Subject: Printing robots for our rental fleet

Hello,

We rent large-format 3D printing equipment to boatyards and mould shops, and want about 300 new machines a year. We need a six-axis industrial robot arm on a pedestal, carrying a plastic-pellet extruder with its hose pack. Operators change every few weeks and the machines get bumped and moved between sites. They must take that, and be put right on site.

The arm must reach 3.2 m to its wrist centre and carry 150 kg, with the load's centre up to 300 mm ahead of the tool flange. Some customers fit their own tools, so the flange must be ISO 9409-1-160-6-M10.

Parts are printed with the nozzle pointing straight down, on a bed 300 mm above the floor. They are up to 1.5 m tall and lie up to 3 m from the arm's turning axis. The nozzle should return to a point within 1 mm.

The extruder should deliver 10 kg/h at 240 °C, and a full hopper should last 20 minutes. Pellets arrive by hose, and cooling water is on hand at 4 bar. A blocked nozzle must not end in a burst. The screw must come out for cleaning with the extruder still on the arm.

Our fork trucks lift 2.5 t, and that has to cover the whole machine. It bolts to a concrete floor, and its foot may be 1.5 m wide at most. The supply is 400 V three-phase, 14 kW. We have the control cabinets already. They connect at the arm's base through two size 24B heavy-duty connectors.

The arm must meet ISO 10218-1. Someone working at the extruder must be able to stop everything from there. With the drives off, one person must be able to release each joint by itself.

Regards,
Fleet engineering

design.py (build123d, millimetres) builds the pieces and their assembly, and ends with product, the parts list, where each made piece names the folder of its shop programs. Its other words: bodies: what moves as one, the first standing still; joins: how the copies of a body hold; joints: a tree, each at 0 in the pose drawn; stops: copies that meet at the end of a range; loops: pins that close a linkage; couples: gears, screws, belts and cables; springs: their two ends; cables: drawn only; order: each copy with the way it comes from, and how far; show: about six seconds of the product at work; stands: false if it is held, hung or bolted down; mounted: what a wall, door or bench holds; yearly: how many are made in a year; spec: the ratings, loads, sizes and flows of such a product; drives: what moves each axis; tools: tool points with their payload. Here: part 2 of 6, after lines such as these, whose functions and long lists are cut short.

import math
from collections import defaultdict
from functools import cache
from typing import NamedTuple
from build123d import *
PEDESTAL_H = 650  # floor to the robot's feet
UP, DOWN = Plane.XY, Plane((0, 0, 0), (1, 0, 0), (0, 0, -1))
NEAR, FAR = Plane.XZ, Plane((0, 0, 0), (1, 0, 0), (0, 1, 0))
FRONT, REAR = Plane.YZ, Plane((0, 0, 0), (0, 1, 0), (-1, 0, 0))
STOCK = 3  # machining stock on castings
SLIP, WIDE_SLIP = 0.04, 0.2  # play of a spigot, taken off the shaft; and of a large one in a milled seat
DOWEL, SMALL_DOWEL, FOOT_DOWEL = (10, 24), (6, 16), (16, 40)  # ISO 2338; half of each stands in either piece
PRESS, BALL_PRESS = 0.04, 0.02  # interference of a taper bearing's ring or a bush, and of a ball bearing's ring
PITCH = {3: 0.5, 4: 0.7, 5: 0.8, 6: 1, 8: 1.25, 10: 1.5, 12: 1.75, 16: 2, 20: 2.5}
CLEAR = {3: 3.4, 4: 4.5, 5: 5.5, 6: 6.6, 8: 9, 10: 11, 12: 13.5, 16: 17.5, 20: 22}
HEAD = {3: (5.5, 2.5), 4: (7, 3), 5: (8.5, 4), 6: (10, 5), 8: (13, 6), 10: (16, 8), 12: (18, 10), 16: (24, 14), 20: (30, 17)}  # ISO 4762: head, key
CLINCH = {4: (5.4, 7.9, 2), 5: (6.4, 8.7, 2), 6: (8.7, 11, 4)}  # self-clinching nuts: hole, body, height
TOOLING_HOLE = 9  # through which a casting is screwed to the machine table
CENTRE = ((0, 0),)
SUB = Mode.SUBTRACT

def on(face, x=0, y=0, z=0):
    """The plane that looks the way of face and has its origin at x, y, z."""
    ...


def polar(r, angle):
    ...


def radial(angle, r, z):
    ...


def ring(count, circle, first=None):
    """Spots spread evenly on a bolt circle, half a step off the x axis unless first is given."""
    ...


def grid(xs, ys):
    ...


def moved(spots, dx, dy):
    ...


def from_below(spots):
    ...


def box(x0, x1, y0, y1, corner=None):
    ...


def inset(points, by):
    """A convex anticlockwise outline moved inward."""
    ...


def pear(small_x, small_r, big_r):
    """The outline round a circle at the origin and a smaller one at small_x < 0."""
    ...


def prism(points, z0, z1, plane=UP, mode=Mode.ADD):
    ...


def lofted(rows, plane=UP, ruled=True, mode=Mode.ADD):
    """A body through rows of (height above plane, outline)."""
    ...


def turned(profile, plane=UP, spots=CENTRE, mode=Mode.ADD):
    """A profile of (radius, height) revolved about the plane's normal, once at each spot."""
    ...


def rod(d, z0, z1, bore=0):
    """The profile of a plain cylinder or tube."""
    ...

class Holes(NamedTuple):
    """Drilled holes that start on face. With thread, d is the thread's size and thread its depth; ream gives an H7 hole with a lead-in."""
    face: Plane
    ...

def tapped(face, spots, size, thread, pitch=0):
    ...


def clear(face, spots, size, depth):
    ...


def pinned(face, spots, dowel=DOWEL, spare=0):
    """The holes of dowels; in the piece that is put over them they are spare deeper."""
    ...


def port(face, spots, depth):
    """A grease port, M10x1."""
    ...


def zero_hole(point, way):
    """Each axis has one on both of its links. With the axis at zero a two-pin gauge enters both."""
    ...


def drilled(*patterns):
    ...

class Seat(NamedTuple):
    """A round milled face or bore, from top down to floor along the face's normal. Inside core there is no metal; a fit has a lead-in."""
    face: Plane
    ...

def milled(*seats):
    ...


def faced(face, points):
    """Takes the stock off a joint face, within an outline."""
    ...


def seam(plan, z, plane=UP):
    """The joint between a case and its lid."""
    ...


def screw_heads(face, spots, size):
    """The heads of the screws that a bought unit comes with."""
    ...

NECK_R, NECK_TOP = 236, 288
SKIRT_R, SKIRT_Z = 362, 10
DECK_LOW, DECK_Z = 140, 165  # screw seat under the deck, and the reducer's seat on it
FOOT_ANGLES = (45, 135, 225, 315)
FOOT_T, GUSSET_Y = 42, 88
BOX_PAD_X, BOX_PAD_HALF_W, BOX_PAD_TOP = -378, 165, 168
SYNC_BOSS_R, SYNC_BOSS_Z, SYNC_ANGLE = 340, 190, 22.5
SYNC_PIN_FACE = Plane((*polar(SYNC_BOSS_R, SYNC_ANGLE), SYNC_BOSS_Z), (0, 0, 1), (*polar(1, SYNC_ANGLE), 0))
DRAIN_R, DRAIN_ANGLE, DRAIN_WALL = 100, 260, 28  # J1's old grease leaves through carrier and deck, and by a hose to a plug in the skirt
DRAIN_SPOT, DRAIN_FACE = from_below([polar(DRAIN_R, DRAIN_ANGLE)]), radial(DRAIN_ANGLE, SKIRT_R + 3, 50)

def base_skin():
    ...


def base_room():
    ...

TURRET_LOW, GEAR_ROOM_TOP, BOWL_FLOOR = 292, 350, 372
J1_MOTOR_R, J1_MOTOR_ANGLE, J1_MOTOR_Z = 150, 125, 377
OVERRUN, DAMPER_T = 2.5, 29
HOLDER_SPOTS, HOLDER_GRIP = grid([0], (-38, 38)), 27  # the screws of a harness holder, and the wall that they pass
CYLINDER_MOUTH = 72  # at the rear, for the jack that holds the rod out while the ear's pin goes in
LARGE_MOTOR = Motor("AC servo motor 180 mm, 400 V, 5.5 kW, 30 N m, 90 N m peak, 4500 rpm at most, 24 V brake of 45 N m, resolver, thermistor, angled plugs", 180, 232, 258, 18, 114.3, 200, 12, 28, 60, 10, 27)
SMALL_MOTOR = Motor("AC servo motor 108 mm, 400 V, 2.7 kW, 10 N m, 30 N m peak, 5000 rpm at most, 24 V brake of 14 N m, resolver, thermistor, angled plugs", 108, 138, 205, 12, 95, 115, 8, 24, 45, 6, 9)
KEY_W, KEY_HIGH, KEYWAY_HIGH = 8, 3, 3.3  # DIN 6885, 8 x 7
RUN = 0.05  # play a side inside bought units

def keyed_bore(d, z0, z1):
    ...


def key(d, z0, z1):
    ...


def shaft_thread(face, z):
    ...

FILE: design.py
class Reducer(NamedTuple):
    """A cycloidal reducer. Its output face lies on z = 0 and its input is toward +z. Screw rings are (count, circle, size)."""
    name: str
    flange_d: float
    body_d: float
    face_d: float
    length: float
    flange: tuple
    case_ring: tuple
    face_ring: tuple
    input_d: float
    input_end: float
    ratio: float
    kg: float
    kind: str = "solid"

    @property
    def case_spots(self):
        return ring(*self.case_ring[:2])

    @property
    def face_spots(self):
        if self.kind == "through":  # the screws pass through the carrier's three posts
            return tuple(polar(self.face_ring[1] / 2, post + step) for post in (60, 180, 300) for step in (-17, 0, 17))
        return ring(*self.face_ring[:2])

    @property
    def face_holes(self):
        size = self.face_ring[2]
        return clear(DOWN, self.face_spots, size, self.length) if self.kind == "through" else tapped(DOWN, self.face_spots, size, 1.5 * size + 3)

    @property
    def case_pins(self):
        """The pin that clocks a large reducer's case."""
        return ((self.case_ring[1] / 2, 0),) if self.length > 100 else ()

    @property
    def face_pins(self):
        """The pin that clocks its carrier; J5's three also take what torque the screws' friction doesn't."""
        return ring(3, self.face_ring[1] + 8, 0) if self.kind == "through" else ((self.face_ring[1] / 2, 0),) if self.length > 100 else ()

    @property
    def input_holes(self):
        return {"hollow": [tapped(on(UP, z=self.input_end), CENTRE_GEAR_SPOTS, 8, 16)], "through": [shaft_thread(UP, self.input_end + STUB_L)], "solid": []}[self.kind]

    @property
    def bearing(self):
        """Inner and outer radius of the main bearings."""
        return 0.465 * self.face_d, (self.face_d + 0.55 * (self.body_d - self.face_d)) / 2

    @property
    def crank_r(self):
        return (self.input_d / 2 + self.bearing[0]) / 2


J1_REDUCER = Reducer("cycloidal reducer, hollow, 49 to 1, 3136 N m", 440, 380, 330, 135, (97, 127), (24, 412, 12), (18, 280, 16), 150, 137, 49, 88, "hollow")
J2_REDUCER = Reducer("cycloidal reducer, 267 to 1, 7000 N m", 395, 353, 310, 160, (45, 75), (24, 374, 12), (18, 255, 16), 56, 208, 267, 92)
J3_REDUCER = Reducer("cycloidal reducer, 213 to 1, 4900 N m", 325, 284, 250, 135, (33, 61), (24, 304, 12), (18, 205, 12), 50, 332, 213, 56)
J5_REDUCER = Reducer("cycloidal reducer, through-bolt, 81 to 1, 1225 N m", 221, 186, 160, 80, (45, 63), (16, 204, 8), (9, 124, 10), 36, 83, 81, 14, "through")
WRIST_REDUCER = Reducer("cycloidal reducer, 81 to 1, 600 N m", 183, 159, 140, 62, (22, 40), (16, 171, 6), (12, 84, 8), 38, 79, 81, 9)  # J4 and J6
CASE_FROM = 8  # the output face stands this far out of the case
BEARINGS_AT, DISCS_AT, CARRIER_END = (0.3, 0.74), (0.42, 0.575), 0.9  # as shares of a reducer's length
HOLLOW_BORE, CENTRE_GEAR_SPOTS = 108, ring(8, 130)
STUB_L = 19  # keyed stub of the J5 reducer's input
J6_PORTS, WRIST_PILOT = (polar(26, 120), polar(26, 240)), 24


def posts(r, z0, z1, play, mode):
    inner, outer = r.input_d / 2 + 0.05 * r.face_d - play, 0.44 * r.face_d + play
    for angle in (60, 180, 300):
        prism([polar(inner, -20 - play), polar(outer, -25 - play), polar(outer, -9), polar(outer, 9), polar(outer, 25 + play), polar(inner, 20 + play)], z0, z1, UP.rotated((0, 0, angle)), mode)


@cache
def make_reducer_case(r):
    body, (f0, f1), bore, pins, long = (r.body_d - SLIP) / 2, r.flange, r.bearing[1], 0.485 * r.face_d, r.length
    rear = [(body, f1 + 12), (body - 6, f1 + 12), (body - 6, long)] if long - f1 > 40 else [(body, long, "C1")]
    lid = [(r.input_d / 2 + 0.3, long), (r.input_d / 2 + 0.3, long - 2), (bore, long - 2)] if r.kind == "hollow" else [(bore, long)]
    with BuildPart() as case:
        turned([(bore, CASE_FROM), (body, CASE_FROM, "C1"), (body, f0), (r.flange_d / 2, f0, "C1"), (r.flange_d / 2, f1), (body, f1), *rear, *lid, (bore, 0.74 * long), (pins, 0.74 * long), (pins, 0.4 * long), (bore, 0.4 * long)])
        drilled(clear(on(UP, z=f1), r.case_spots, r.case_ring[2], f1 - f0 + 0.4))
        if r.case_pins:
            drilled(pinned(on(UP, z=f1), r.case_pins, spare=2))
    return case.part


@cache
def make_reducer_carrier(r):
    face, seat, hole, long = (r.face_d - SLIP) / 2, r.bearing[0] - RUN, r.input_d / 2 + RUN, r.length
    centre = [(hole, 0.4 * long), (hole, 0)] if r.kind == "hollow" else [(hole, 0.4 * long), (hole, 0.3 * long - 1), (0, 0.3 * long - 1), (0, 0)]
    with BuildPart() as carrier:
        turned([(face, 0, "C1"), (face, 0.3 * long - RUN), (seat, 0.3 * long - RUN), (seat, 0.4 * long), *centre])
        turned([(hole, 0.74 * long), (seat, 0.74 * long), (seat, 0.84 * long + RUN), (face - 1, 0.84 * long + RUN), (face - 1, CARRIER_END * long), (hole, CARRIER_END * long)])
        posts(r, 0.4 * long, 0.74 * long, 0, Mode.ADD)
        turned(rod(0.1 * r.face_d, 0.3 * long, long), spots=ring(3, 2 * r.crank_r, 0), mode=SUB)
        drilled(r.face_holes)
        if r.face_pins:
            drilled(pinned(DOWN, r.face_pins, spare=2))
        if r == J1_REDUCER:  # drain ways from the discs' room and from behind the lip seal
            drilled(Holes(DOWN, DRAIN_SPOT, 8, 0.4 * long), Holes(radial(DRAIN_ANGLE, face, 26), CENTRE, 6, face - DRAIN_R))
        if r == WRIST_REDUCER:
            drilled(Holes(DOWN, J6_PORTS, 5, 0.4 * long))  # grease ways
            milled(Seat(DOWN, WRIST_PILOT, 0, -4, fit=True))
    return carrier.part


@cache
def make_reducer_disc(r):
    """A cycloid disc; its lobes and the ring's pins are left out."""
    with BuildPart() as disc:
        turned(rod(0.97 * r.face_d - 0.6, 0, 0.145 * r.length, r.input_d + 5))
        posts(r, 0, r.length, 1.5, SUB)
        turned(rod(0.13 * r.face_d, 0, r.length), spots=ring(3, 2 * r.crank_r, 0), mode=SUB)
    return disc.part


@cache
def make_reducer_crank(r):
    pin, cam, gear, long = 0.05 * r.face_d, 0.065 * r.face_d, r.crank_r - r.input_d / 2 - 0.3, r.length
    with BuildPart() as crank:
        turned([(0, 0.3 * long), (pin, 0.3 * long), (pin, 0.41 * long), (cam, 0.41 * long), (cam, 0.73 * long), (pin, 0.73 * long), (pin, 0.91 * long), (gear, 0.91 * long), (gear, 0.975 * long), (0, 0.975 * long)])
    return crank.part


@cache
def make_reducer_bearing(r):
    with BuildPart() as bearing:
        turned(rod(2 * r.bearing[1], 0, 0.1 * r.length, 2 * r.bearing[0]))
    return bearing.part


@cache
def make_reducer_seal(r):
    return make_lip_seal(r.face_d, 2 * r.bearing[1], 0.09 * r.length, 1.2)


@cache
def make_reducer_input(r):
    shaft, long, inner = r.input_d / 2, r.length, HOLLOW_BORE / 2 * (r.kind == "hollow")
    motor = LARGE_MOTOR if r.length > 100 else SMALL_MOTOR
    with BuildPart() as part:
        turned([(inner, 0.3 * long), (shaft, 0.3 * long), (shaft, 0.4 * long + RUN), (shaft + 2, 0.4 * long + RUN), (shaft + 2, 0.74 * long - RUN), (shaft, 0.74 * long - RUN), (shaft, r.input_end, "C0.5"), (inner, r.input_end)])
        if r.kind == "through":
            turned([(0, r.input_end), ((motor.shaft - 0.02) / 2, r.input_end), ((motor.shaft - 0.02) / 2, r.input_end + STUB_L, "C1"), (0, r.input_end + STUB_L)])
            key(motor.shaft, r.input_end + 1, r.input_end + STUB_L - 2)
        elif r.kind == "solid":
            keyed_bore(motor.shaft, r.input_end - motor.reach + 5, r.input_end)
        drilled(*r.input_holes)
    return part.part


@cache
def make_screw(size, length):
    """ISO 4762."""
    head, hexagon = HEAD[size]
    with BuildPart() as screw:
        turned([(0, -length), (size / 2, -length, "C0.6"), (size / 2, 0), (head / 2, 0), (head / 2, size, f"C{size / 12}"), (0, size)])
        with BuildSketch(UP.offset(size)):
            RegularPolygon(hexagon / 2, 6, major_radius=False)
        extrude(amount=-0.55 * size, mode=SUB)
    return screw.part


@cache
def make_set_screw(size, length):
    """ISO 4026."""
    with BuildPart() as screw:
        turned([(0, -length), (size / 2, -length, "C1"), (size / 2, 0, "C0.5"), (0, 0)])
        with BuildSketch():
            RegularPolygon(size / 4, 6, major_radius=False)
        extrude(amount=-0.6 * size, mode=SUB)
    return screw.part


@cache
def make_clinch_nut(size):
    hole, body, high = CLINCH[size]
    with BuildPart() as nut:
        turned([(size / 2, -0.9), (hole / 2, -0.9), (hole / 2, 0), (body / 2, 0), (body / 2, high), (size / 2, high)])
    return nut.part


CIRCLIP_GROOVE, CIRCLIP_T = 55, 2  # DIN 472 for a bore of 52


@cache
def make_circlip():
    with BuildPart() as clip:
        turned(rod(CIRCLIP_GROOVE, 0, CIRCLIP_T, CIRCLIP_GROOVE - 9.4))
        prism([(0, 0), polar(CIRCLIP_GROOVE, -20), polar(CIRCLIP_GROOVE, 20)], 0, CIRCLIP_T, mode=SUB)
    return clip.part


@cache
def make_cylinder_plug():
    with BuildPart() as plug:
        turned([(2, -3), (42, -3, "C1"), (42, 0), (CYLINDER_MOUTH / 2 + 0.8, 0), (CYLINDER_MOUTH / 2 + 0.8, 12, "C1.5"), (31, 12), (31, 0), (2, 0)])  # with a breather hole
    return plug.part


@cache
def make_ring(bore, outside, width):
    """A washer, or a ring of a ball bearing."""
    with BuildPart() as part:
        turned(rod(outside, 0, width, bore))
    return part.part


@cache
def make_ball_race(bore, outside, width, inner):
    """The inner or the outer ring of a deep groove ball bearing; the balls are drawn as a band on the inner one."""
    a, b, groove = 0.34 * bore + 0.16 * outside, 0.16 * bore + 0.34 * outside, 0.11 * bore + 0.39 * outside
    with BuildPart() as race:
        if inner:
            turned([(bore / 2, 0, "C0.5"), (a, 0), (a, 0.3 * width), (groove - RUN, 0.3 * width + RUN), (groove - RUN, 0.7 * width - RUN), (a, 0.7 * width), (a, width), (bore / 2, width, "C0.5")])
        else:
            turned([(b, 0), (outside / 2, 0, "C0.5"), (outside / 2, width, "C0.5"), (b, width), (b, 0.7 * width), (groove, 0.7 * width), (groove, 0.3 * width), (b, 0.3 * width)])
    return race.part


@cache
def make_taper_race(bore, outside, width, inner):
    """The cone with its rollers, or the cup, of a taper roller bearing; the cup's back lies on z = 0."""
    small, large, cup = 0.14 * bore + 0.36 * outside, 0.05 * bore + 0.45 * outside, 0.76 * width
    with BuildPart() as race:
        if inner:
            rib = 0.33 * bore + 0.17 * outside
            turned([(bore / 2, 1, "C0.5"), (rib - 4, 1), (small - RUN, 0.3), (large - RUN, cup), (rib, cup + 3), (rib, width), (bore / 2, width, "C2")])
        else:
            turned([(small, 0), (outside / 2, 0, "C2"), (outside / 2, cup), (large, cup)])
    return race.part


@cache
def make_lip_seal(shaft, outside, width, lip=0.5):
    """Its closed side lies on z = 0. Lip and rim are drawn free, into the shaft and the bore that they press on."""
    r, rim = shaft / 2, outside / 2 + 0.15
    with BuildPart() as seal:
        turned([(r + 0.8, 0), (rim, 0), (rim, width), (rim - 1.5, width), (rim - 1.5, 1.5), (r + 2.2, 1.5), (r + 2.2, 0.8 * width), (r + 0.8, 0.8 * width), (r - lip, 0.6 * width), (r + 0.8, 0.3 * width)])
    return seal.part


@cache
def make_bush(bore, outside, length, flange=0):
    with BuildPart() as bush:
        turned(rod(outside, -length, 0, bore))
        if flange:
            turned(rod(flange, 0, 2.5, bore))
    return bush.part


@cache
def make_screw_plug():
    """DIN 908 M10x1."""
    with BuildPart() as plug:
        turned([(0, -8), (5, -8, "C0.5"), (5, 0), (7, 0), (7, 3, "C0.5"), (0, 3)])
        with BuildSketch(UP.offset(3)):
            RegularPolygon(2.5, 6, major_radius=False)
        extrude(amount=-5, mode=SUB)
    return plug.part


ROD_END_W, ROD_END_L, ROD_END_OUT = 37, 110, 62  # ISO 12240-4, M30x2; centre to the end of the rod


@cache
def make_rod_end():
    with BuildPart() as eye:
        turned([(15, -ROD_END_W / 2), (19, -ROD_END_W / 2), (24, -12.5), (35, -12.5, "C1.5"), (35, 12.5, "C1.5"), (24, 12.5), (19, ROD_END_W / 2), (15, ROD_END_W / 2)], NEAR)
        turned([(0, 28), (12, 28), (15, 44), (15, ROD_END_L, "C1.5"), (0, ROD_END_L)], REAR)
    return eye.part


DAMPER_SPOTS = grid([0], (-24, 24))


@cache
def make_damper():
    with BuildPart() as damper:
        lofted([(0, box(-26, 26, -40, 40, "R14")), (DAMPER_T, box(-22, 22, -37, 37, "R16"))])
        milled(Seat(UP, 15, DAMPER_T, 8, spots=DAMPER_SPOTS))
        drilled(clear(on(UP, z=8), DAMPER_SPOTS, 8, 9))
    return damper.part


CONNECTOR_SPOTS, CONNECTOR_CUT = grid((-65, 65), (-16, 16)), box(-56, 56, -17.5, 17.5, "R2")  # heavy-duty connector, size 24B


@cache
def make_main_connector():
    with BuildPart() as housing:
        prism(box(-70, 70, -21.5, 21.5, "R4"), 0, 5)
        prism(box(-60, 60, -21, 21, "R4"), 5, 29)
        prism(box(-56, 56, -17, 17, "R2"), 14, 29, mode=SUB)
        prism(box(-52, 52, -16, 16), -20, 22)
        drilled(clear(on(UP, z=5), CONNECTOR_SPOTS, 4, 6))
    return housing.part


TOOL_SOCKET_SPOTS = grid((-25, 25), (-25, 25))


@cache
def make_tool_socket():
    with BuildPart() as socket:
        prism(box(-32, 32, -32, 32, "R6"), 0, 4)
        turned([(0, -16), (22, -16), (22, 4), (26, 4), (26, 26), (31, 28), (31, 88, "R14"), (0, 88)])  # with its cap on
        drilled(clear(on(UP, z=4), TOOL_SOCKET_SPOTS, 4, 5))
    return socket.part


STANDOFF_H = 12
STANDOFF_HOLE = Holes(on(UP, z=STANDOFF_H), CENTRE, 3, 8, 7)


@cache
def make_standoff():
    with BuildPart() as standoff:
        with BuildSketch():
            RegularPolygon(2.75, 6, major_radius=False)
        extrude(amount=STANDOFF_H)
        turned(rod(3, -6, 0))
        drilled(STANDOFF_HOLE)
    return standoff.part


ENTRY_SPOTS, ENTRY_T = grid((-65, 65), (-24, 24)), 15


@cache
def make_cable_entry():
    """Its split rubber insert grips the harness; the holes of the single cables are drawn as one."""
    with BuildPart() as frame:
        prism(box(-73, 73, -37, 37, "R6"), 0, ENTRY_T)
        prism(box(-37, 37, -21, 21, "R14"), 0, ENTRY_T, mode=SUB)
        drilled(clear(on(UP, z=ENTRY_T), ENTRY_SPOTS, 4, ENTRY_T + 1))
    return frame.part


LUG_T = 1


@cache
def make_earth_lug():
    with BuildPart() as lug:
        turned(rod(12, 0, LUG_T))
        prism(box(0, 14, -3, 3), 0, LUG_T)
        turned(rod(6, 12, 24), on(FRONT, z=3.2))
        turned(rod(6.4, 0, LUG_T), mode=SUB)
    return lug.part


BATTERY_SPOTS, BATTERY_HALF_W = grid((-48, 48), [0]), 27


@cache
def make_battery_pack():
    with BuildPart() as pack:
        prism(box(-55, 55, -BATTERY_HALF_W, BATTERY_HALF_W, "R4"), 0, 3)
        prism(box(-41, 41, -BATTERY_HALF_W, BATTERY_HALF_W, "R3"), 3, 31)  # three C cells
        drilled(clear(on(UP, z=3), BATTERY_SPOTS, 4, 4))
    return pack.part


HOSE_D, HOSE_H, HOSE_CLAMP_SPOTS = 70, 56, grid([0], (-56, 56))
CLAMP_FOOT, SLEEVE_D, SLEEVE_COLLAR = 10, 10, (14, 1.5)  # a plastic holder's foot, and the steel sleeves in it


@cache
def make_clamp_sleeve():
    with BuildPart() as sleeve:
        turned(rod(SLEEVE_D - 0.1, -CLAMP_FOOT, 0, CLEAR[6]))
        turned(rod(SLEEVE_COLLAR[0], 0, SLEEVE_COLLAR[1], CLEAR[6]))
    return sleeve.part


@cache
def make_hose_clamp(gripping=False):
    """The hose slides in it, or, where two ribs lie in its corrugations, only turns."""
    r = HOSE_D / 2 + 2
    with BuildPart() as clamp:
        prism(box(-26, 26, -66, 66, "R8"), 0, CLAMP_FOOT)
        prism([(-40, CLAMP_FOOT), (40, CLAMP_FOOT), (47, 40), (47, HOSE_H + 47, "R42"), (-47, HOSE_H + 47, "R42"), (-47, 40)], -22, 22, FRONT)
        turned([(0, -23), (r + 5, -23), (r, -14, "R12"), (r, 14, "R12"), (r + 5, 23), (0, 23)], on(FRONT, z=HOSE_H), mode=SUB)
        for x in (-7, 4) if gripping else ():
            turned(rod(2 * r + 2, x, x + 3, HOSE_D), on(FRONT, z=HOSE_H))
        drilled(Holes(on(UP, z=CLAMP_FOOT), HOSE_CLAMP_SPOTS, SLEEVE_D, CLAMP_FOOT + 1))
    return clamp.part


HARNESS_D, HARNESS_CLAMP_H, HOLDER_FOOT = 39, 34, 12
HOLDER_THREADS = Holes(DOWN, HOLDER_SPOTS, 6, HOLDER_FOOT + 1, HOLDER_FOOT)


@cache
def make_harness_clamp(threaded=False):
    """Its rubber insert grips each cable; their holes are drawn as one, simplified. With threads in its foot it is screwed on from behind."""
    foot = HOLDER_FOOT if threaded else CLAMP_FOOT
    with BuildPart() as clamp:
        prism(box(-13, 13, -47, 47, "R5"), 0, foot)
        prism([(-30, foot), (30, foot), (30, HARNESS_CLAMP_H + 30, "R27"), (-30, HARNESS_CLAMP_H + 30, "R27")], -12, 12, FRONT)
        turned(rod(HARNESS_D, -20, 20), on(FRONT, z=HARNESS_CLAMP_H), mode=SUB)
        drilled(HOLDER_THREADS if threaded else Holes(on(UP, z=foot), HOLDER_SPOTS, SLEEVE_D, foot + 1))
    return clamp.part


# The extruder's bought parts, in the tool's frame unless they have an origin of their own.
SCREW_AT, DRIVE_AT, HOPPER_AT = (303, 0), (265, -140), (303, 135)
SHELF_LOW, SHELF_TOP, GEARBOX_LOW, FEED_LOW = -103, -73, -335, -455
DRIVE_SPOTS, DRIVE_SPIGOT = LARGE_MOTOR.spots, LARGE_MOTOR.spigot  # the flange of the 180 mm frame
DRIVE_TOP, COWL_TOP = 290, 520  # above the shelf
GEARBOX_SPOTS = ((253, 42), (353, 42), (203, -172), (327, -172))
FEED_SPOTS = ring(4, 116)  # a key reaches these screws past the heaters
SHANK_D, SHANK_TOP = 27, -250  # 34 over its keys: with nozzle and draw bolt out, a rod pushes the screw down through the hot barrel
GEARBOX_SPIGOT_H, GEARBOX_PIN = 8, ((SCREW_AT[0], 48),)  # the spigot shares the motor's bore in the shelf
OIL_FACE = Plane((*moved([polar(90, -70)], *DRIVE_AT)[0], -240), (0, 0, 1), (*polar(1, -70), 0))
STATION_AT = (-22, -14)
STATION_SPOTS, VALVE_SPOTS = grid((-54, 54), [0]), grid([0], (-38, 38))
JUNCTION = box(132, 196, -35, 150, "R6")
JUNCTION_LOW, JUNCTION_SPOTS = -530, grid([164], (0, 115))
BARREL_D, HEATER_L = 70, 100
HEATER_SPOTS = grid([51], (28, 72))
HEATER_HOLES = [clear(on(NEAR, y=-11), HEATER_SPOTS, 5, 10.2), Holes(on(NEAR, y=1), HEATER_SPOTS, 5, 12, 11)]
COWL_HOLES = Holes(on(UP, *STATION_AT, COWL_TOP), STATION_SPOTS, 5, 10, 9.5)
GEARBOX_HOLES = [tapped(on(UP, z=SHELF_LOW), GEARBOX_SPOTS, 10, 24), tapped(on(DOWN, *SCREW_AT, GEARBOX_LOW), FEED_SPOTS, 10, 24), Holes(OIL_FACE, CENTRE, 10, 14, 12, 1)]
JUNCTION_HOLES = tapped(on(UP, z=SHELF_LOW), JUNCTION_SPOTS, 8, 15)
TERMINAL_BOX, TERMINAL_FACE = box(-48, 48, 36, 132, "R10"), NEAR.rotated((0, 0, 8)).offset(146)
THERMISTOR_FACE, SHIELD_SPOTS = radial(200, 138, DRIVE_TOP - 44), ring(4, 200)  # the motor's small plug box
FAN_BOX = box(-90, 34, COWL_TOP - 185, COWL_TOP - 22, "R12")


def corner_spots(lid):
    return [corner[:2] for corner in inset(lid, 10)]


@cache
def make_drive_case():
    with BuildPart() as case:
        turned([(0, -3.5), ((DRIVE_SPIGOT - SLIP) / 2, -3.5), ((DRIVE_SPIGOT - SLIP) / 2, 0), (113, 0), (113, 12, "C1"), (70, 12), (84, 34), (84, DRIVE_TOP - 28), (104, DRIVE_TOP - 24), (104, DRIVE_TOP), (0, DRIVE_TOP)])
        with BuildPart(mode=Mode.PRIVATE) as fins:
            for y in (-44, -22, 0, 22, 44):
                prism(box(66, 104, y - 3, y + 3), 40, DRIVE_TOP - 24)
        with PolarLocations(0, 4):
            add(fins.part)
        prism(TERMINAL_BOX, -70, 0, TERMINAL_FACE)
        seam(TERMINAL_BOX, -12, TERMINAL_FACE)
        screw_heads(TERMINAL_FACE, corner_spots(TERMINAL_BOX), 5)
        prism(box(-28, 28, -18, 18, "R6"), -60, 0, THERMISTOR_FACE)
        turned(rod(24, DRIVE_TOP - 36, DRIVE_TOP - 6), spots=SHIELD_SPOTS)  # lugs of the end shield
        screw_heads(on(DOWN, z=DRIVE_TOP - 36), SHIELD_SPOTS, 8)
        turned(rod(212, DRIVE_TOP - 5, DRIVE_TOP - 3.5, 206), mode=SUB)
        turned([(0, -4), (15 + RUN, -4), (15 + RUN, 36), (76, 36), (76, DRIVE_TOP - 34), (15 + RUN, DRIVE_TOP - 34), (15 + RUN, DRIVE_TOP - 12), (0, DRIVE_TOP - 12)], mode=SUB)
        drilled(clear(on(UP, z=12), DRIVE_SPOTS, 12, 13))
    return case.part


@cache
def make_drive_stator():
    with BuildPart() as stator:
        turned(rod(152, 70, DRIVE_TOP - 70, 92))
    return stator.part


@cache
def make_drive_rotor():
    with BuildPart() as rotor:
        turned([(0, -75), (13.99, -75, "C1"), (13.99, -8), (15, -8), (15, 36 + RUN), (20, 36 + RUN), (20, 70), (45.5, 70), (45.5, DRIVE_TOP - 70), (20, DRIVE_TOP - 70), (20, DRIVE_TOP - 34 - RUN), (15, DRIVE_TOP - 34 - RUN),
                (15, DRIVE_TOP - 14), (0, DRIVE_TOP - 14)])
        key(28, -72, -34)
    return rotor.part


@cache
def make_fan_cowl():
    with BuildPart() as cowl:
        lofted([(DRIVE_TOP, box(-100, 100, -100, 100, "R32")), (COWL_TOP - 8, box(-100, 100, -100, 100, "R32")), (COWL_TOP, box(-93, 93, -93, 93, "R27"))])
        prism(box(-98, 98, -98, 98, "R30"), DRIVE_TOP, COWL_TOP - 9, mode=SUB)
        for z in range(DRIVE_TOP + 130, COWL_TOP - 24, 14):  # air inlet
            prism(box(-60, 60, z, z + 7, "R3"), -104, -96, FRONT, SUB)
        drilled(COWL_HOLES)
    return cowl.part


@cache
def make_cooling_fan():
    with BuildPart() as fan:
        turned(rod(196, DRIVE_TOP + 50, DRIVE_TOP + 100, 188))
        turned(rod(76, DRIVE_TOP + 50, DRIVE_TOP + 100))
        for angle in range(0, 360, 72):
            prism([(-24, DRIVE_TOP + 56), (-21, DRIVE_TOP + 56), (24, DRIVE_TOP + 94), (21, DRIVE_TOP + 94)], 26, 94.5, FRONT.rotated((0, 0, angle)))
        turned(rod(196, DRIVE_TOP, COWL_TOP), mode=Mode.INTERSECT)
    return fan.part


@cache
def make_fan_box():
    with BuildPart() as part:
        prism(FAN_BOX, 100, 140, FRONT)
        seam(FAN_BOX, 128, FRONT)
        screw_heads(on(FRONT, 140), corner_spots(FAN_BOX), 4)
        turned(rod(30, 140, 156), FRONT, [(-5, COWL_TOP - 135)])
    return part.part


@cache
def make_stop_station():
    with BuildPart() as station:
        prism(box(-62, 62, -36, 36, "R6"), 0, 4)
        lofted([(4, box(-46, 46, -36, 36, "R8")), (78, box(-43, 43, -33, 33, "R10"))])
        drilled(clear(on(UP, z=4), STATION_SPOTS, 5, 5))
    return station.part


@cache
def make_stop_button():
    with BuildPart() as button:
        turned([(0, 78), (15, 78), (15, 98), (30, 100), (30, 122, "R14"), (0, 122)], spots=[(-12, 0)])
    return button.part


def gearbox_plan(wall):
    reach = math.dist(SCREW_AT, DRIVE_AT)
    plane = Plane((*SCREW_AT, 0), (SCREW_AT[0] - DRIVE_AT[0], SCREW_AT[1] - DRIVE_AT[1], 0), (0, 0, 1))
    return inset(pear(-reach, 85, 90), wall), plane

@cache
def make_gearbox_case():
    with BuildPart() as case:
        plan, plane = gearbox_plan(0)
        lofted([(GEARBOX_LOW, inset(plan, 12)), (GEARBOX_LOW + 24, plan), (SHELF_LOW, plan)], plane)
        turned(rod(60 - SLIP, GEARBOX_LOW - 4, GEARBOX_LOW), spots=[SCREW_AT])
        turned([(0, 0), ((DRIVE_SPIGOT - SLIP) / 2, 0), ((DRIVE_SPIGOT - SLIP) / 2, GEARBOX_SPIGOT_H, "C1"), (0, GEARBOX_SPIGOT_H)], on(UP, *DRIVE_AT, SHELF_LOW))
        seam(plan, SHELF_LOW - 52, plane)
        turned([(0, -26), (50, -26), (50, -3, "R3"), (18, -3), (18, 0), (0, 0)], OIL_FACE)  # round cover
        screw_heads(OIL_FACE.offset(-3), ring(6, 78), 6)
        for z in range(GEARBOX_LOW + 45, SHELF_LOW - 20, 38):  # cooling ribs
            prism(box(70, 102, -40, 40, "R12"), z, z + 8, on(UP, *SCREW_AT))
        prism(gearbox_plan(8)[0], GEARBOX_LOW + 70, SHELF_LOW - 50, plane, SUB)
        turned(rod(50 + 2 * RUN, GEARBOX_LOW - 5, SHELF_LOW), spots=[SCREW_AT], mode=SUB)
        turned(rod(44 + 2 * RUN, GEARBOX_LOW + 40, SHELF_LOW + GEARBOX_SPIGOT_H), spots=[DRIVE_AT], mode=SUB)
        drilled(*GEARBOX_HOLES, pinned(on(UP, z=SHELF_LOW), GEARBOX_PIN))
    return case.part


def gearbox_shaft(r, wheel, low, top):
    """A shaft between the gearbox's walls; its stages are drawn as one plain wheel."""
    floor, roof = GEARBOX_LOW + 70 + RUN, SHELF_LOW - 50 - RUN
    turned([(0, low), (r, low), (r, floor), (r + 6, floor), (r + 6, floor + 30), (wheel, floor + 30), (wheel, roof - 30), (r + 6, roof - 30), (r + 6, roof), (r, roof), (r, top), (0, top)])


@cache
def make_gearbox_input():
    with BuildPart() as shaft:
        gearbox_shaft(22, 66, GEARBOX_LOW + 42, SHELF_LOW - 1)
        keyed_bore(28, SHELF_TOP - 77, SHELF_LOW)
    return shaft.part


@cache
def make_gearbox_output():
    with BuildPart() as shaft:
        gearbox_shaft(25, 78.5, GEARBOX_LOW, SHELF_LOW - 22)
        keyed_bore(SHANK_D, GEARBOX_LOW, SHANK_TOP)  # its floor takes the screw's thrust
        prism(box(-SHANK_D / 2 - KEYWAY_HIGH, 0, -KEY_W / 2, KEY_W / 2), GEARBOX_LOW, SHANK_TOP, mode=SUB)
        milled(Seat(on(DOWN, z=GEARBOX_LOW), SHANK_D, 0, -2, fit=True))
        turned(rod(CLEAR[10], GEARBOX_LOW, SHELF_LOW), mode=SUB)  # for the draw bolt
    return shaft.part


SHANK_KEY_L, SHANK_KEY_Z = 70, -293


@cache
def make_shank_key():
    """DIN 6885 A, 8 x 7 x 70."""
    with BuildPart() as part:
        prism(box(-KEY_W / 2, KEY_W / 2, -SHANK_KEY_L / 2, SHANK_KEY_L / 2, "R3.99"), SHANK_D / 2 - 4, SHANK_D / 2 + KEY_HIGH, FRONT)
    return part.part


@cache
def make_band_heater():
    with BuildPart() as heater:
        turned([(BARREL_D / 2, 0), (46, 0, "C3"), (46, HEATER_L, "C3"), (BARREL_D / 2, HEATER_L)])
        prism(box(-62, -42, -15, 15, "R3"), 44, 84)  # terminal cap
        prism(box(42, 58, -11, 11, "R2"), 8, HEATER_L - 8)  # clamping bars
        prism(box(30, 60, -1, 1), 0, HEATER_L, mode=SUB)
        drilled(*HEATER_HOLES)
    return heater.part


@cache
def make_fitting(thread, reach, body, high):
    """A round part that screws in: thermocouple, water fitting."""
    with BuildPart() as part:
        turned([(0, -reach), (thread / 2, -reach, "C0.5"), (thread / 2, 0), (body / 2, 0, f"C{body / 24}"), (body / 2, high, f"R{body / 5}"), (0, high)])
    return part.part


@cache
def make_ported_fitting(thread, reach, body, high, bore):
    with BuildPart() as part:
        add(make_fitting(thread, reach, body, high))
        turned(rod(bore, -reach, high), mode=SUB)
    return part.part


@cache
def make_vent_filter():
    with BuildPart() as part:
        turned([(0, 48), (11, 48), (11, -14), (15, -14, "C0.5"), (15, 0), (34, 0), (34, 12), (49, 14), (49, 62, "R18"), (0, 62)])
        for angle in (0, 60, 120):
            turned(rod(8, -40, 40), on(FRONT, z=6).rotated((0, 0, angle)), mode=SUB)
    return part.part


@cache
def make_air_valve():
    with BuildPart() as valve:
        prism(box(-26, 26, -45, 45, "R4"), 0, 5)
        prism(box(-26, 26, -30, 30, "R4"), 5, 40)
        prism(box(-34, 34, -32, 32, "R8"), 40, 150)
        drilled(clear(on(UP, z=5), VALVE_SPOTS, 5, 6))
    return valve.part


# The junction box holds electrics only. The hose pack ends in an anchor on its far wall, and the pellet, water and air hoses run on from there unbroken, outside it
(JUNCTION_REAR, JUNCTION_NEAR), _, (JUNCTION_FRONT, JUNCTION_FAR), _ = (corner[:2] for corner in JUNCTION)
HOSE_ANCHOR_FACE = on(FAR, (JUNCTION_REAR + JUNCTION_FRONT) / 2, JUNCTION_FAR, -430).rotated((0, 15, 0))
HOSE_ANCHOR_HOLES = tapped(HOSE_ANCHOR_FACE, HOSE_CLAMP_SPOTS, 6, 15)
JUNCTION_LID = box(JUNCTION_NEAR, JUNCTION_FAR, JUNCTION_LOW, SHELF_LOW)
GLAND_L, GLANDS = 14, {  # each lead's thickness, and the face of its gland
    "power": (16, on(FRONT, JUNCTION_FRONT, 82, -510)), "signal": (11, on(FRONT, JUNCTION_FRONT, 128, -330)), "motor": (14, on(NEAR, 170, JUNCTION_NEAR, -385)), "coil": (5, on(FRONT, JUNCTION_FRONT, 122, -165)),
    "level": (6, on(FAR, 176, JUNCTION_FAR, -170)), "stop": (8, on(FAR, 152, JUNCTION_FAR, -200)), "fan": (8, on(FRONT, JUNCTION_FRONT, 105, -140)), "thermistor": (7, on(NEAR, 152, JUNCTION_NEAR, -170)),
    "low stop": (8, on(NEAR, 164, JUNCTION_NEAR, -480))}


@cache
def make_junction_box():
    with BuildPart() as part:
        prism(JUNCTION, JUNCTION_LOW, SHELF_LOW)
        prism(inset(JUNCTION, 3), JUNCTION_LOW + 3, SHELF_LOW - 24, mode=SUB)
        prism(box(JUNCTION_REAR + 8, JUNCTION_FRONT - 2, JUNCTION_FAR - 22, JUNCTION_FAR - 2), HOSE_ANCHOR_FACE.origin.Z - 66, HOSE_ANCHOR_FACE.origin.Z + 66)  # pad behind the anchor
        seam(JUNCTION_LID, JUNCTION_REAR + 6.5, FRONT)
        screw_heads(on(REAR, JUNCTION_REAR), from_below(corner_spots(inset(JUNCTION_LID, 2))), 5)
        for d, face in GLANDS.values():
            turned([(0, 0), (d / 2 + 4, 0), (d / 2 + 4, GLAND_L, "C2"), (0, GLAND_L)], face)
        turned([(0, JUNCTION_LOW - 38), (13, JUNCTION_LOW - 38, "C3"), (13, JUNCTION_LOW), (0, JUNCTION_LOW)], spots=[(176, 40)])  # gland for the heaters' and thermocouples' leads
        turned([(0, JUNCTION_LOW - 8), (8, JUNCTION_LOW - 8, "C2"), (8, JUNCTION_LOW), (0, JUNCTION_LOW)], spots=[(176, 120)])  # breather and drain
        drilled(JUNCTION_HOLES, HOSE_ANCHOR_HOLES)
    return part.part


PELLET_HOSE_D, PELLET_BORE, TAIL_NUT, TAIL_BEND, TAIL_DROP = 28, 22, 12, 90, 200


@cache
def make_hose_tail():
    """A swept bend, which its nut locks pointing down."""
    with BuildPart() as tail:
        with BuildLine() as line:
            FilletPolyline((0, 0, 0), (0, 0, TAIL_NUT + TAIL_BEND), (-TAIL_DROP, 0, TAIL_NUT + TAIL_BEND), radius=TAIL_BEND)
        with BuildSketch():
            Circle(PELLET_HOSE_D / 2)
            Circle(PELLET_BORE / 2, mode=SUB)
        sweep(path=line.line)
        turned([(PELLET_BORE / 2, -14), (15, -14, "C0.5"), (15, 0), (20, 0, "C1"), (20, TAIL_NUT - 2, "C1"), (PELLET_BORE / 2, TAIL_NUT - 2)])
    return tail.part


@cache
def make_dowel(d, length):
    with BuildPart() as pin:
        turned([(0, 0), (d / 2, 0, f"C{d / 10}"), (d / 2, length, f"C{d / 10}"), (0, length)])
    return pin.part


class Diamond(NamedTuple):
    """A pin whose head is relieved along x, so that only two lands touch its hole. tip is the length of the head's lead-in cone."""
    size: tuple
    play: float
    press: float
    land: float
    chamfer: float
    tip: float


# The diamond pin's two lands only keep the base from turning about the round dowel; along the line between the two it allows 0.19 either way
FOOT_DIAMOND = Diamond(FOOT_DOWEL, play=0.06, press=0.025, land=2.5, chamfer=1.5, tip=6)
# Where a spigot or a round dowel centres a piece, a diamond pin clocks it; toward that centre it allows 0.26 either way
CLOCKING_PIN = Diamond(DOWEL, play=0.1, press=0.02, land=1.5, chamfer=1, tip=3)
SMALL_CLOCKING_PIN = Diamond(SMALL_DOWEL, play=0.06, press=0.015, land=1.2, chamfer=0.6, tip=1.5)  # the rear cover's; it allows 0.12 either way


@cache
def make_diamond_pin(p):
    d, long = p.size
    shank, head, flank = (d + p.press) / 2, (d - p.play) / 2, p.land / 2 + d / 2 * math.tan(math.radians(30))
    with BuildPart() as pin:
        turned([(0, 0), (shank, 0, f"C{p.chamfer}"), (shank, long / 2), (head, long / 2), (head, long - p.tip), (head - p.tip / 3, long), (0, long)])
        for angle in (0, 180):
            prism([(p.land / 2, d / 2), (flank, 0), (p.land / 2, -d / 2), (d, -d / 2), (d, d / 2)], long / 2, long, UP.rotated((0, 0, angle)), SUB)
    return pin.part


# ---------------------------------------------------------------- pedestal
FLOOR_FLANGE_D, FLOOR_FLANGE_BORE, FLOOR_FLANGE_T = 1360, 880, 20
ANCHOR_HOLES = Holes(on(UP, z=FLOOR_FLANGE_T), ring(12, 1190, 0), 26, FLOOR_FLANGE_T + 1)
DRUM_D, DRUM_T = 960, 10
TOP_PLATE_D, TOP_PLATE_BORE, TOP_PLATE_T, PAD_T = 976, 400, 30, 35
DRUM_H = PEDESTAL_H - PAD_T - TOP_PLATE_T - FLOOR_FLANGE_T
# Two tubes through the drum's foot, welded to flange and drum, take a truck's forks from beside the robot, clear of the connector box. The forks pass between the anchors
FORK_ANGLE, FORK_Y, FORK_W, FORK_H, FORK_WALL, FORK_L = 75, 288, 180, 100, 5, 900
FOOT_BOLT_R, FOOT_BOLT_SPREAD = 400, 7.5
FOOT_SPOTS = tuple(polar(FOOT_BOLT_R, angle + side * FOOT_BOLT_SPREAD) for angle in FOOT_ANGLES for side in (-1, 1))
TOP_PLATE_HOLES = [Holes(on(UP, z=TOP_PLATE_T), FOOT_SPOTS, 20, TOP_PLATE_T + 10, TOP_PLATE_T + 5)]
PAD_PLAN = box(348, 448, -90, 90)
PAD_HOLES = [clear(on(UP, z=PAD_T), tuple(polar(FOOT_BOLT_R, side * FOOT_BOLT_SPREAD) for side in (-1, 1)), 20, PAD_T + 1), pinned(on(UP, z=PAD_T), ((FOOT_BOLT_R, 0),), FOOT_DOWEL)]


@cache
def make_floor_flange():
    with BuildPart() as flange:
        turned(rod(FLOOR_FLANGE_D, 0, FLOOR_FLANGE_T, FLOOR_FLANGE_BORE))
        drilled(ANCHOR_HOLES)
    return flange.part


@cache
def make_drum():
    with BuildPart() as drum:
        turned(rod(DRUM_D, 0, DRUM_H, DRUM_D - 2 * DRUM_T))
        for y in (-FORK_Y, FORK_Y):
            prism(box(-DRUM_D, DRUM_D, y - FORK_W / 2 - 1, y + FORK_W / 2 + 1), -1, FORK_H, UP.rotated((0, 0, FORK_ANGLE)), SUB)
    return drum.part


@cache
def make_fork_sleeve():
    plan = box(-FORK_W / 2, FORK_W / 2, 0, FORK_H, "R10")
    with BuildPart() as sleeve:
        prism(plan, -FORK_L / 2, FORK_L / 2, FRONT)
        prism(inset(plan, FORK_WALL), -FORK_L / 2 - 1, FORK_L / 2 + 1, FRONT, SUB)
    return sleeve.part


@cache
def make_top_plate():
    with BuildPart() as plate:
        turned(rod(TOP_PLATE_D, 0, TOP_PLATE_T, TOP_PLATE_BORE))
        drilled(*TOP_PLATE_HOLES)
    return plate.part


@cache
def make_foot_pad():
    with BuildPart() as pad:
        prism(PAD_PLAN, 0, PAD_T)
        drilled(*PAD_HOLES)
    return pad.part


# ---------------------------------------------------------------- base and connector box
CABLE_TUBE_D, CABLE_TUBE_SPOTS = 100, ring(4, 122)
BOX_SPOTS, EARTH_AT = grid((-145, 145), (45, 135)), (0, 146)  # y, z
FOOT_PINS = tuple(polar(FOOT_BOLT_R, angle) for angle in FOOT_ANGLES)  # one takes a round dowel, the opposite one a diamond pin
SKIRT_HOLE_ANGLES = (-90, 0, 90)  # tapped holes between the feet
TOE_SPOTS = tuple(polar(476, angle + side * 3.5) for angle in FOOT_ANGLES for side in (-1, 1))  # for jacking screws
BASE_UNDER = [Seat(on(DOWN, z=DECK_LOW), 312, STOCK, 0, 94), Seat(on(DOWN, z=DECK_LOW), CABLE_TUBE_D, 0, DECK_LOW - DECK_Z - 6, 94, fit=True)]
BASE_OVER = [Seat(on(UP, z=DECK_Z), J1_REDUCER.face_d, 5, 0, CABLE_TUBE_D, fit=True), Seat(on(UP, z=FOOT_T), 42, STOCK, 0, spots=FOOT_SPOTS)]
BASE_TOOLING = Holes(on(UP, z=DECK_Z + 5), ring(12, 390), TOOLING_HOLE, 36)  # they drain the neck too
BASE_HOLES = [clear(on(UP, z=FOOT_T), FOOT_SPOTS, 20, FOOT_T + 1), clear(on(DOWN, z=DECK_LOW), J1_REDUCER.face_spots, 16, 26), tapped(on(DOWN, z=DECK_LOW), CABLE_TUBE_SPOTS, 6, 14),
              tapped(on(REAR, BOX_PAD_X), tuple((y, -z) for y, z in BOX_SPOTS), 8, 16), tapped(on(REAR, BOX_PAD_X, EARTH_AT[0], EARTH_AT[1]), CENTRE, 6, 15), tapped(SYNC_PIN_FACE, CENTRE, 12, 14),
              Holes(DOWN, FOOT_PINS, FOOT_DOWEL[0], FOOT_T + STOCK + 2, ream=True), Holes(DOWN, TOE_SPOTS, 12, FOOT_T + 12, FOOT_T + 7), pinned(on(UP, z=DECK_Z), J1_REDUCER.face_pins),
              zero_hole((*polar(NECK_R + 0.4, SYNC_ANGLE), NECK_TOP - 16), SYNC_PIN_FACE.z_dir), *(tapped(radial(angle, SKIRT_R - 1, 40), CENTRE, 8, 9) for angle in SKIRT_HOLE_ANGLES),
              port(on(DOWN, z=DECK_LOW), DRAIN_SPOT, DECK_Z - DECK_LOW + 1), Holes(DRAIN_FACE, CENTRE, 10, DRAIN_WALL + 4, DRAIN_WALL + 2, 1)]


@cache
def make_base():
    with BuildPart() as base:
        add(base_skin())
        add(base_room(), mode=SUB)
        faced(DOWN, box(-520, 520, -520, 520))
        milled(*BASE_UNDER, *BASE_OVER)
        drilled(BASE_TOOLING, *BASE_HOLES)
    return base.part


CABLE_TUBE_PROFILE = [(44, DECK_LOW - 8, "C1.5"), (70, DECK_LOW - 8, "C0.5"), (70, DECK_LOW), (CABLE_TUBE_D / 2 - 0.08, DECK_LOW), (CABLE_TUBE_D / 2 - 0.08, J1_MOTOR_Z - 5), (48.5, J1_MOTOR_Z - 1), (44, J1_MOTOR_Z - 1, "C1.5")]
CABLE_TUBE_HOLES = [clear(on(DOWN, z=DECK_LOW - 8), CABLE_TUBE_SPOTS, 6, 9)]


def turned_piece(profile, holes=(), seats=()):
    with BuildPart() as part:
        turned(profile)
        milled(*seats)
        drilled(*holes)
    return part.part


@cache
def make_cable_tube():
    return turned_piece(CABLE_TUBE_PROFILE, CABLE_TUBE_HOLES)


SHEET_T, BEND_R = 3, 3


class Folded(NamedTuple):
    """A bent sheet: the middle line of its section in x and z, its width along y, its holes, and its windows as (face, outline)."""
    section: list
    width: float
    holes: list
    windows: tuple = ()


def folded(sheet):
    line, sides = [Vector(p) for p in sheet.section], {}
    ways = [(b - a).normalized() for a, b in zip(line, line[1:])]
    for side in (1, -1):
        sides[side] = []
        for point, before, after in zip(line, ways[:1] + ways, ways + ways[-1:]):
            turn, mean = before.cross(after).Z, (before + after).normalized()
            at = point + Vector(-mean.Y, mean.X) * (side * SHEET_T / 2 / mean.dot(after))
            sides[side].append((at.X, at.Y, f"R{BEND_R + SHEET_T * (turn * side < 0)}" if abs(turn) > 1e-6 else None))
    with BuildPart() as part:
        prism(sides[1] + sides[-1][::-1], -sheet.width / 2, sheet.width / 2, NEAR)
        for face, points in sheet.windows:
            prism(points, -SHEET_T - 0.5, 0.5, face, SUB)
        drilled(*sheet.holes)
    return part.part


def sheet_tapped(face, spots, size):
    return Holes(face, spots, size, SHEET_T + 3 * PITCH[size], SHEET_T + 2 * PITCH[size])


def sheet_clear(face, spots, size):
    return clear(face, spots, size, SHEET_T + 0.1)


def sheet_clinched(face, spots, size):
    return Holes(face, spots, CLINCH[size][0], SHEET_T + 0.1)


BOX_REAR, BOX_LOW, BOX_TOP, BOX_W, BOX_LIP = -712, 14, 166, 390, 32
BOX_FLOOR, BOX_BACK = on(UP, z=BOX_LOW + SHEET_T), on(REAR, BOX_REAR)
HOOD_SPOTS = grid((BOX_PAD_X - 21, BOX_REAR + 21), (-150, 150))
CONNECTORS_AT = ((-90, -90), (90, -90))  # on the back
BUTTONS_AT = grid(range(20, 160, 26), [-134])  # one to release each brake
GUARD_PLAN, GUARD_T, GUARD_SPOTS = box(-10, 180, -150, -118), 15, grid((-2, 172), [-134])  # each button lies 8 deep in a well that takes one finger
GUARD_HOLES = [Holes(on(UP, z=GUARD_T), BUTTONS_AT, 20, GUARD_T + 1), clear(on(UP, z=GUARD_T), GUARD_SPOTS, 4, GUARD_T + 1)]
SIGN_PLAN, SIGN_T = box(-182, -18, -150, -118, "R4"), 1  # beside the guard
MEASURE_BOARD, MEASURE_BOARD_AT = (100, 160), (-540, -95)
BRAKE_BOARD, BRAKE_BOARD_AT = (80, 150), (-560, 95)
BRAKE_ROWS = range(-45, 51, 19)  # on the board, one for each brake
BATTERY_AT, TOOL_SOCKET_AT, HOOD_EARTH_AT = (-458, 158), (-570, -90), (-450, 0)
BOX_FRONT, HOOD_GAP = on(FRONT, BOX_PAD_X, 0, 86), 3  # about the harness's way out
CONNECTOR_SCREWS = tuple(spot for middle in CONNECTORS_AT for spot in moved(CONNECTOR_SPOTS, *middle))
BOARD_T, BOARD_EDGE = 1.6, 6


def board_spots(size):
    x, y = (side / 2 - BOARD_EDGE for side in size)
    return grid((-x, x), (-y, 0, y))


STANDOFF_SPOTS = moved(board_spots(MEASURE_BOARD), *MEASURE_BOARD_AT) + moved(board_spots(BRAKE_BOARD), *BRAKE_BOARD_AT)
_front, _rear, _low, _top = BOX_PAD_X - SHEET_T / 2, BOX_REAR + SHEET_T / 2, BOX_LOW + SHEET_T / 2, BOX_TOP - SHEET_T / 2
BOX_TRAY = Folded([(_front - BOX_LIP, _top), (_front, _top), (_front, _low), (_rear, _low), (_rear, _top), (_rear + BOX_LIP, _top)], BOX_W,
                  [sheet_clear(on(FRONT, BOX_PAD_X), BOX_SPOTS, 8), sheet_clear(on(FRONT, BOX_PAD_X), [EARTH_AT], 6), sheet_clinched(BOX_FRONT, ENTRY_SPOTS, 4), sheet_clinched(on(UP, z=BOX_TOP), HOOD_SPOTS, 5),
                   sheet_tapped(BOX_FLOOR, STANDOFF_SPOTS, 3), sheet_clinched(BOX_FLOOR, moved(BATTERY_SPOTS, *BATTERY_AT), 4), sheet_clinched(BOX_BACK, CONNECTOR_SCREWS + GUARD_SPOTS, 4),
                   Holes(BOX_BACK, BUTTONS_AT, 12, SHEET_T + 3, SHEET_T + 2, 1)],
                  ((BOX_FRONT, box(-56, 56, -30, 30, "R6")), *((on(REAR, BOX_REAR, y, -z), CONNECTOR_CUT) for y, z in CONNECTORS_AT)))
HOOD_X, HOOD_HALF = (BOX_PAD_X + BOX_REAR) / 2, BOX_W / 2 + HOOD_GAP + SHEET_T / 2
HOOD_TOP = on(UP, z=BOX_TOP + SHEET_T)


def across(spots, x):
    """Spots as a sheet sees them whose section lies across the robot's x axis, with its middle at x."""
    return tuple((v, x - u) for u, v in spots)


BOX_HOOD = Folded([(-HOOD_HALF, BOX_LOW), (-HOOD_HALF, BOX_TOP + SHEET_T / 2), (HOOD_HALF, BOX_TOP + SHEET_T / 2), (HOOD_HALF, BOX_LOW)], BOX_PAD_X - BOX_REAR,
                  [sheet_clear(HOOD_TOP, across(HOOD_SPOTS, HOOD_X), 5), Holes(HOOD_TOP, across([TOOL_SOCKET_AT], HOOD_X), 45, SHEET_T + 0.1),
                   sheet_clinched(HOOD_TOP, across(moved(TOOL_SOCKET_SPOTS, *TOOL_SOCKET_AT), HOOD_X), 4), sheet_clinched(HOOD_TOP, across([HOOD_EARTH_AT], HOOD_X), 6)])
EDGE_SEAL_W, EDGE_SEAL_T = 8, 4.2  # the hood squeezes it by 29%


@cache
def make_box_tray():
    return folded(BOX_TRAY)


@cache
def make_box_hood():
    return folded(BOX_HOOD)


@cache
def make_button_guard():
    with BuildPart() as guard:
        prism(GUARD_PLAN, 0, GUARD_T)
        drilled(*GUARD_HOLES)
    return guard.part


@cache
def make_release_sign():
    with BuildPart() as sign:
        prism(SIGN_PLAN, 0, SIGN_T)
    return sign.part


@cache
def make_edge_seal():
    """It follows the tray's open side."""
    with BuildPart() as seal:
        prism(box(BOX_REAR, BOX_PAD_X, BOX_LOW, BOX_TOP - BEND_R, "R3"), 0, EDGE_SEAL_T, NEAR)
        prism(box(BOX_REAR + EDGE_SEAL_W, BOX_PAD_X - EDGE_SEAL_W, BOX_LOW + EDGE_SEAL_W, BOX_TOP), 0, EDGE_SEAL_T, NEAR, SUB)
    return seal.part


def bare_board(size):
    with BuildPart() as board:
        prism(box(-size[0] / 2, size[0] / 2, -size[1] / 2, size[1] / 2), 0, BOARD_T)
        drilled(Holes(on(UP, z=BOARD_T), board_spots(size), 3.2, BOARD_T + 1))
    return board.part


@cache
def make_measurement_board():
    return bare_board(MEASURE_BOARD)


@cache
def make_brake_board():
    return bare_board(BRAKE_BOARD)


# ---------------------------------------------------------------- gears, all hidden
class Gear(NamedTuple):
    """Involute spur teeth from z0 to z1, one of them on the x axis; each is cut thin by backlash."""
    module: float
    count: int
    z0: float
    z1: float
    backlash: float = 0.1

    @property
    def tip(self):
        return self.module * (self.count / 2 + 1)


PRESSURE_ANGLE = 20


def toothed(gear):
    pitch_r = gear.module * gear.count / 2
    base_r, root_r = pitch_r * math.cos(math.radians(PRESSURE_ANGLE)), pitch_r - 1.25 * gear.module

    def gap(r):
        """Half the angle of a tooth space at radius r."""
        involute = [math.tan(a) - a for a in (math.acos(min(base_r / r, 1)), math.radians(PRESSURE_ANGLE))]
        return math.degrees((math.pi * gear.module / 4 + gear.backlash / 2) / pitch_r + involute[0] - involute[1])

    low, high = max(base_r, root_r), gear.tip + 0.3
    flank = [[polar(r, side * gap(r)) for r in (low, (low + high) / 2, high)] for side in (1, -1)]
    roots = [polar(root_r, side * gap(low)) for side in (1, -1)]
    with BuildSketch(UP.offset(gear.z0 - 0.5)) as spaces:
        with BuildSketch(mode=Mode.PRIVATE) as space:
            with BuildLine():
                for points, root in zip(flank, roots):
                    ThreePointArc(*points)
                    if low > root_r:
                        Line(root, points[0])
                Line(*roots)
                Line(flank[0][2], flank[1][2])
            make_face()
        with PolarLocations(0, gear.count, 180 / gear.count):
            add(space.sketch)
    extrude(spaces.sketch, gear.z1 - gear.z0 + 1, dir=(0, 0, 1), mode=SUB)


def gear_piece(gear, profile, holes=(), keyed=0):
    with BuildPart() as part:
        turned(profile)
        toothed(gear)
        drilled(*holes)
        if keyed:
            prism(box(0, keyed / 2 + KEYWAY_HIGH, -KEY_W / 2, KEY_W / 2), -1, 200, mode=SUB)
    return part.part


def pinion_profile(gear, motor, hub):
    long = motor.reach - motor.shoulder + 1
    return [(motor.shaft / 2, 0, "C0.5"), (gear.tip, 0, "C0.5"), (gear.tip, gear.z1, "C0.5"), (hub / 2, gear.z1), (hub / 2, long, "C0.5"), (motor.shaft / 2, long, "C1")]


J1_PINION, CENTRE_GEAR = Gear(2, 32, 0, 26), Gear(2, 118, 15, 39)  # the centre gear's z counts from the reducer's input
J1_PINION_PROFILE = pinion_profile(J1_PINION, LARGE_MOTOR, 46)
CENTRE_GEAR_PROFILE = [(HOLLOW_BORE / 2, 0), (J1_REDUCER.input_d / 2 + 0.01, 0), (J1_REDUCER.input_d / 2 + 0.01, -1.5), (82, -1.5), (82, CENTRE_GEAR.z0), (CENTRE_GEAR.tip, CENTRE_GEAR.z0, "C0.5"), (CENTRE_GEAR.tip, CENTRE_GEAR.z1, "C0.5"),
                       (100, CENTRE_GEAR.z1), (96, 27), (HOLLOW_BORE / 2, 27, "C1")]
CENTRE_GEAR_HOLES = [clear(on(UP, z=27), CENTRE_GEAR_SPOTS, 8, 28)]
# J4's pair lies after its reducer, so its play is set on each robot. It goes together with the eccentric ring open and 0.16 of play, of which fits and hardening take 0.1 at most; half a turn of the ring takes out 0.22.
# The ring is turned until the tightest place of the mesh has 0.02, and locked. As drawn, half way, the play is 0.05 (1.4 minutes of arc), and 0.08 at the loosest place; the roots bear 480 MPa at the peak.
J4_WHEEL, J4_PINION = Gear(4, 63, 74, 107, 0.08), Gear(4, 32, -36, 0, 0.08)  # the wheel's z counts rearward from the housing's rear face
SHAFT_END_D, SHAFT_END_Z, WHEEL_NECK_D, WHEEL_NECK_TOP, WHEEL_BORE = 100, 80, 60, 142, 48
SHAFT_END_PINS, SHAFT_END_SPOTS = ring(2, 79, 0), tuple(spot for k, spot in enumerate(ring(12, 79, 0)) if k % 6)
J4_WHEEL_PROFILE = [(WHEEL_BORE / 2, SHAFT_END_Z, "C2"), (SHAFT_END_D / 2, SHAFT_END_Z), (SHAFT_END_D / 2, J4_WHEEL.z0, "C1"), (J4_WHEEL.tip, J4_WHEEL.z0, "C0.5"), (J4_WHEEL.tip, J4_WHEEL.z1, "C0.5"), (WHEEL_NECK_D / 2, J4_WHEEL.z1),
                    (WHEEL_NECK_D / 2, WHEEL_NECK_TOP - 4), (WHEEL_NECK_D / 2 - 1.5, WHEEL_NECK_TOP), (WHEEL_BORE / 2, WHEEL_NECK_TOP, "C1")]
J4_WHEEL_HOLES = [clear(on(UP, z=J4_WHEEL.z1), SHAFT_END_SPOTS, 10, J4_WHEEL.z1 - SHAFT_END_Z + 1), pinned(on(DOWN, z=SHAFT_END_Z), SHAFT_END_PINS, spare=2)]
# A plastic sleeve keeps the wrist's cables off the wheel's edges; its barb snaps into the chamfer at the bore's inner end
LINER_BARB_Z = SHAFT_END_Z - WHEEL_NECK_TOP + 1.3
LINER_SLITS, LINER_SLIT_W, LINER_FINGER_L = 8, 2, 30  # slits part the barbed end into springy fingers
CABLE_LINER_PROFILE = [(21, 2.5, "R1"), (28, 2.5), (28, 0), (WHEEL_BORE / 2 - 0.1, 0), (WHEEL_BORE / 2 - 0.1, LINER_BARB_Z), (WHEEL_BORE / 2 + 0.5, LINER_BARB_Z), (WHEEL_BORE / 2 - 1, LINER_BARB_Z - 4), (21, LINER_BARB_Z - 4, "R1")]
J4_PINION_PILOT = WRIST_PILOT - 0.01
J4_PINION_PROFILE = [(0, J4_PINION.z0), (J4_PINION.tip, J4_PINION.z0, "C0.5"), (J4_PINION.tip, 0, "C0.5"), (J4_PINION_PILOT / 2, 0), (J4_PINION_PILOT / 2, 3, "C0.5"), (0, 3)]
J4_PINION_HOLES = [clear(on(DOWN, z=J4_PINION.z0), WRIST_REDUCER.face_spots, 8, 1 - J4_PINION.z0),
                   Holes(on(DOWN, z=J4_PINION.z0), J6_PORTS, 6, 1 - J4_PINION.z0)]  # the reducer's grease ways go on into the gear room
J5_PINION, J5_IDLER, J5_WHEEL = Gear(2, 36, 0, 20), Gear(2, 90, 0, 20), Gear(2, 72, 0, 20)
J5_GEAR_H, J5_MOTOR_H = 38, 12  # above the gear face
J5_PINION_PROFILE = pinion_profile(J5_PINION, SMALL_MOTOR, 44)
IDLER_BEARING, IDLER_LIP = (25, 52, 15), 3
IDLER_HUB, IDLER_SEAT = 24, IDLER_BEARING[1] - BALL_PRESS
IDLER_GROOVE = (CIRCLIP_GROOVE, IDLER_LIP + IDLER_BEARING[2], IDLER_LIP + IDLER_BEARING[2] + 2.15)  # diameter, from, to
J5_IDLER_PROFILE = [(23, 0), (J5_IDLER.tip, 0, "C0.5"), (J5_IDLER.tip, J5_IDLER.z1, "C0.5"), (38, J5_IDLER.z1), (34, IDLER_HUB), (IDLER_SEAT / 2, IDLER_HUB, "C1"), (IDLER_SEAT / 2, IDLER_LIP), (23, IDLER_LIP)]
J5_WHEEL_PROFILE = [(SMALL_MOTOR.shaft / 2, 0, "C1"), (J5_WHEEL.tip, 0, "C0.5"), (J5_WHEEL.tip, J5_WHEEL.z1, "C0.5"), (SMALL_MOTOR.shaft / 2, J5_WHEEL.z1, "C0.5")]
END_WASHER_D, END_WASHER_T = 38, 6


@cache
def make_j1_pinion():
    return gear_piece(J1_PINION, J1_PINION_PROFILE, keyed=LARGE_MOTOR.shaft)


@cache
def make_centre_gear():
    return gear_piece(CENTRE_GEAR, CENTRE_GEAR_PROFILE, CENTRE_GEAR_HOLES)


@cache
def make_j4_wheel():
    return gear_piece(J4_WHEEL, J4_WHEEL_PROFILE, J4_WHEEL_HOLES)


@cache
def make_cable_liner():
    with BuildPart() as liner:
        turned(CABLE_LINER_PROFILE)
        for k in range(LINER_SLITS):
            with BuildSketch(radial(360 * (k + 0.5) / LINER_SLITS, 0, LINER_BARB_Z)):
                SlotOverall(2 * LINER_FINGER_L, LINER_SLIT_W)
            extrude(amount=WHEEL_BORE, mode=SUB)
    return liner.part


@cache
def make_j4_pinion():
    return gear_piece(J4_PINION, J4_PINION_PROFILE, J4_PINION_HOLES)


@cache
def make_j5_pinion():
    return gear_piece(J5_PINION, J5_PINION_PROFILE, keyed=SMALL_MOTOR.shaft)


@cache
def make_j5_idler():
    with BuildPart() as idler:
        add(gear_piece(J5_IDLER, J5_IDLER_PROFILE))
        turned(rod(*IDLER_GROOVE), mode=SUB)
    return idler.part


@cache
def make_j5_wheel():
    return gear_piece(J5_WHEEL, J5_WHEEL_PROFILE, keyed=SMALL_MOTOR.shaft)


@cache
def make_end_washer():
    return turned_piece(rod(END_WASHER_D, 0, END_WASHER_T, CLEAR[8]))


# ---------------------------------------------------------------- turret and balancer
J1_FACE = on(DOWN, z=TURRET_LOW)
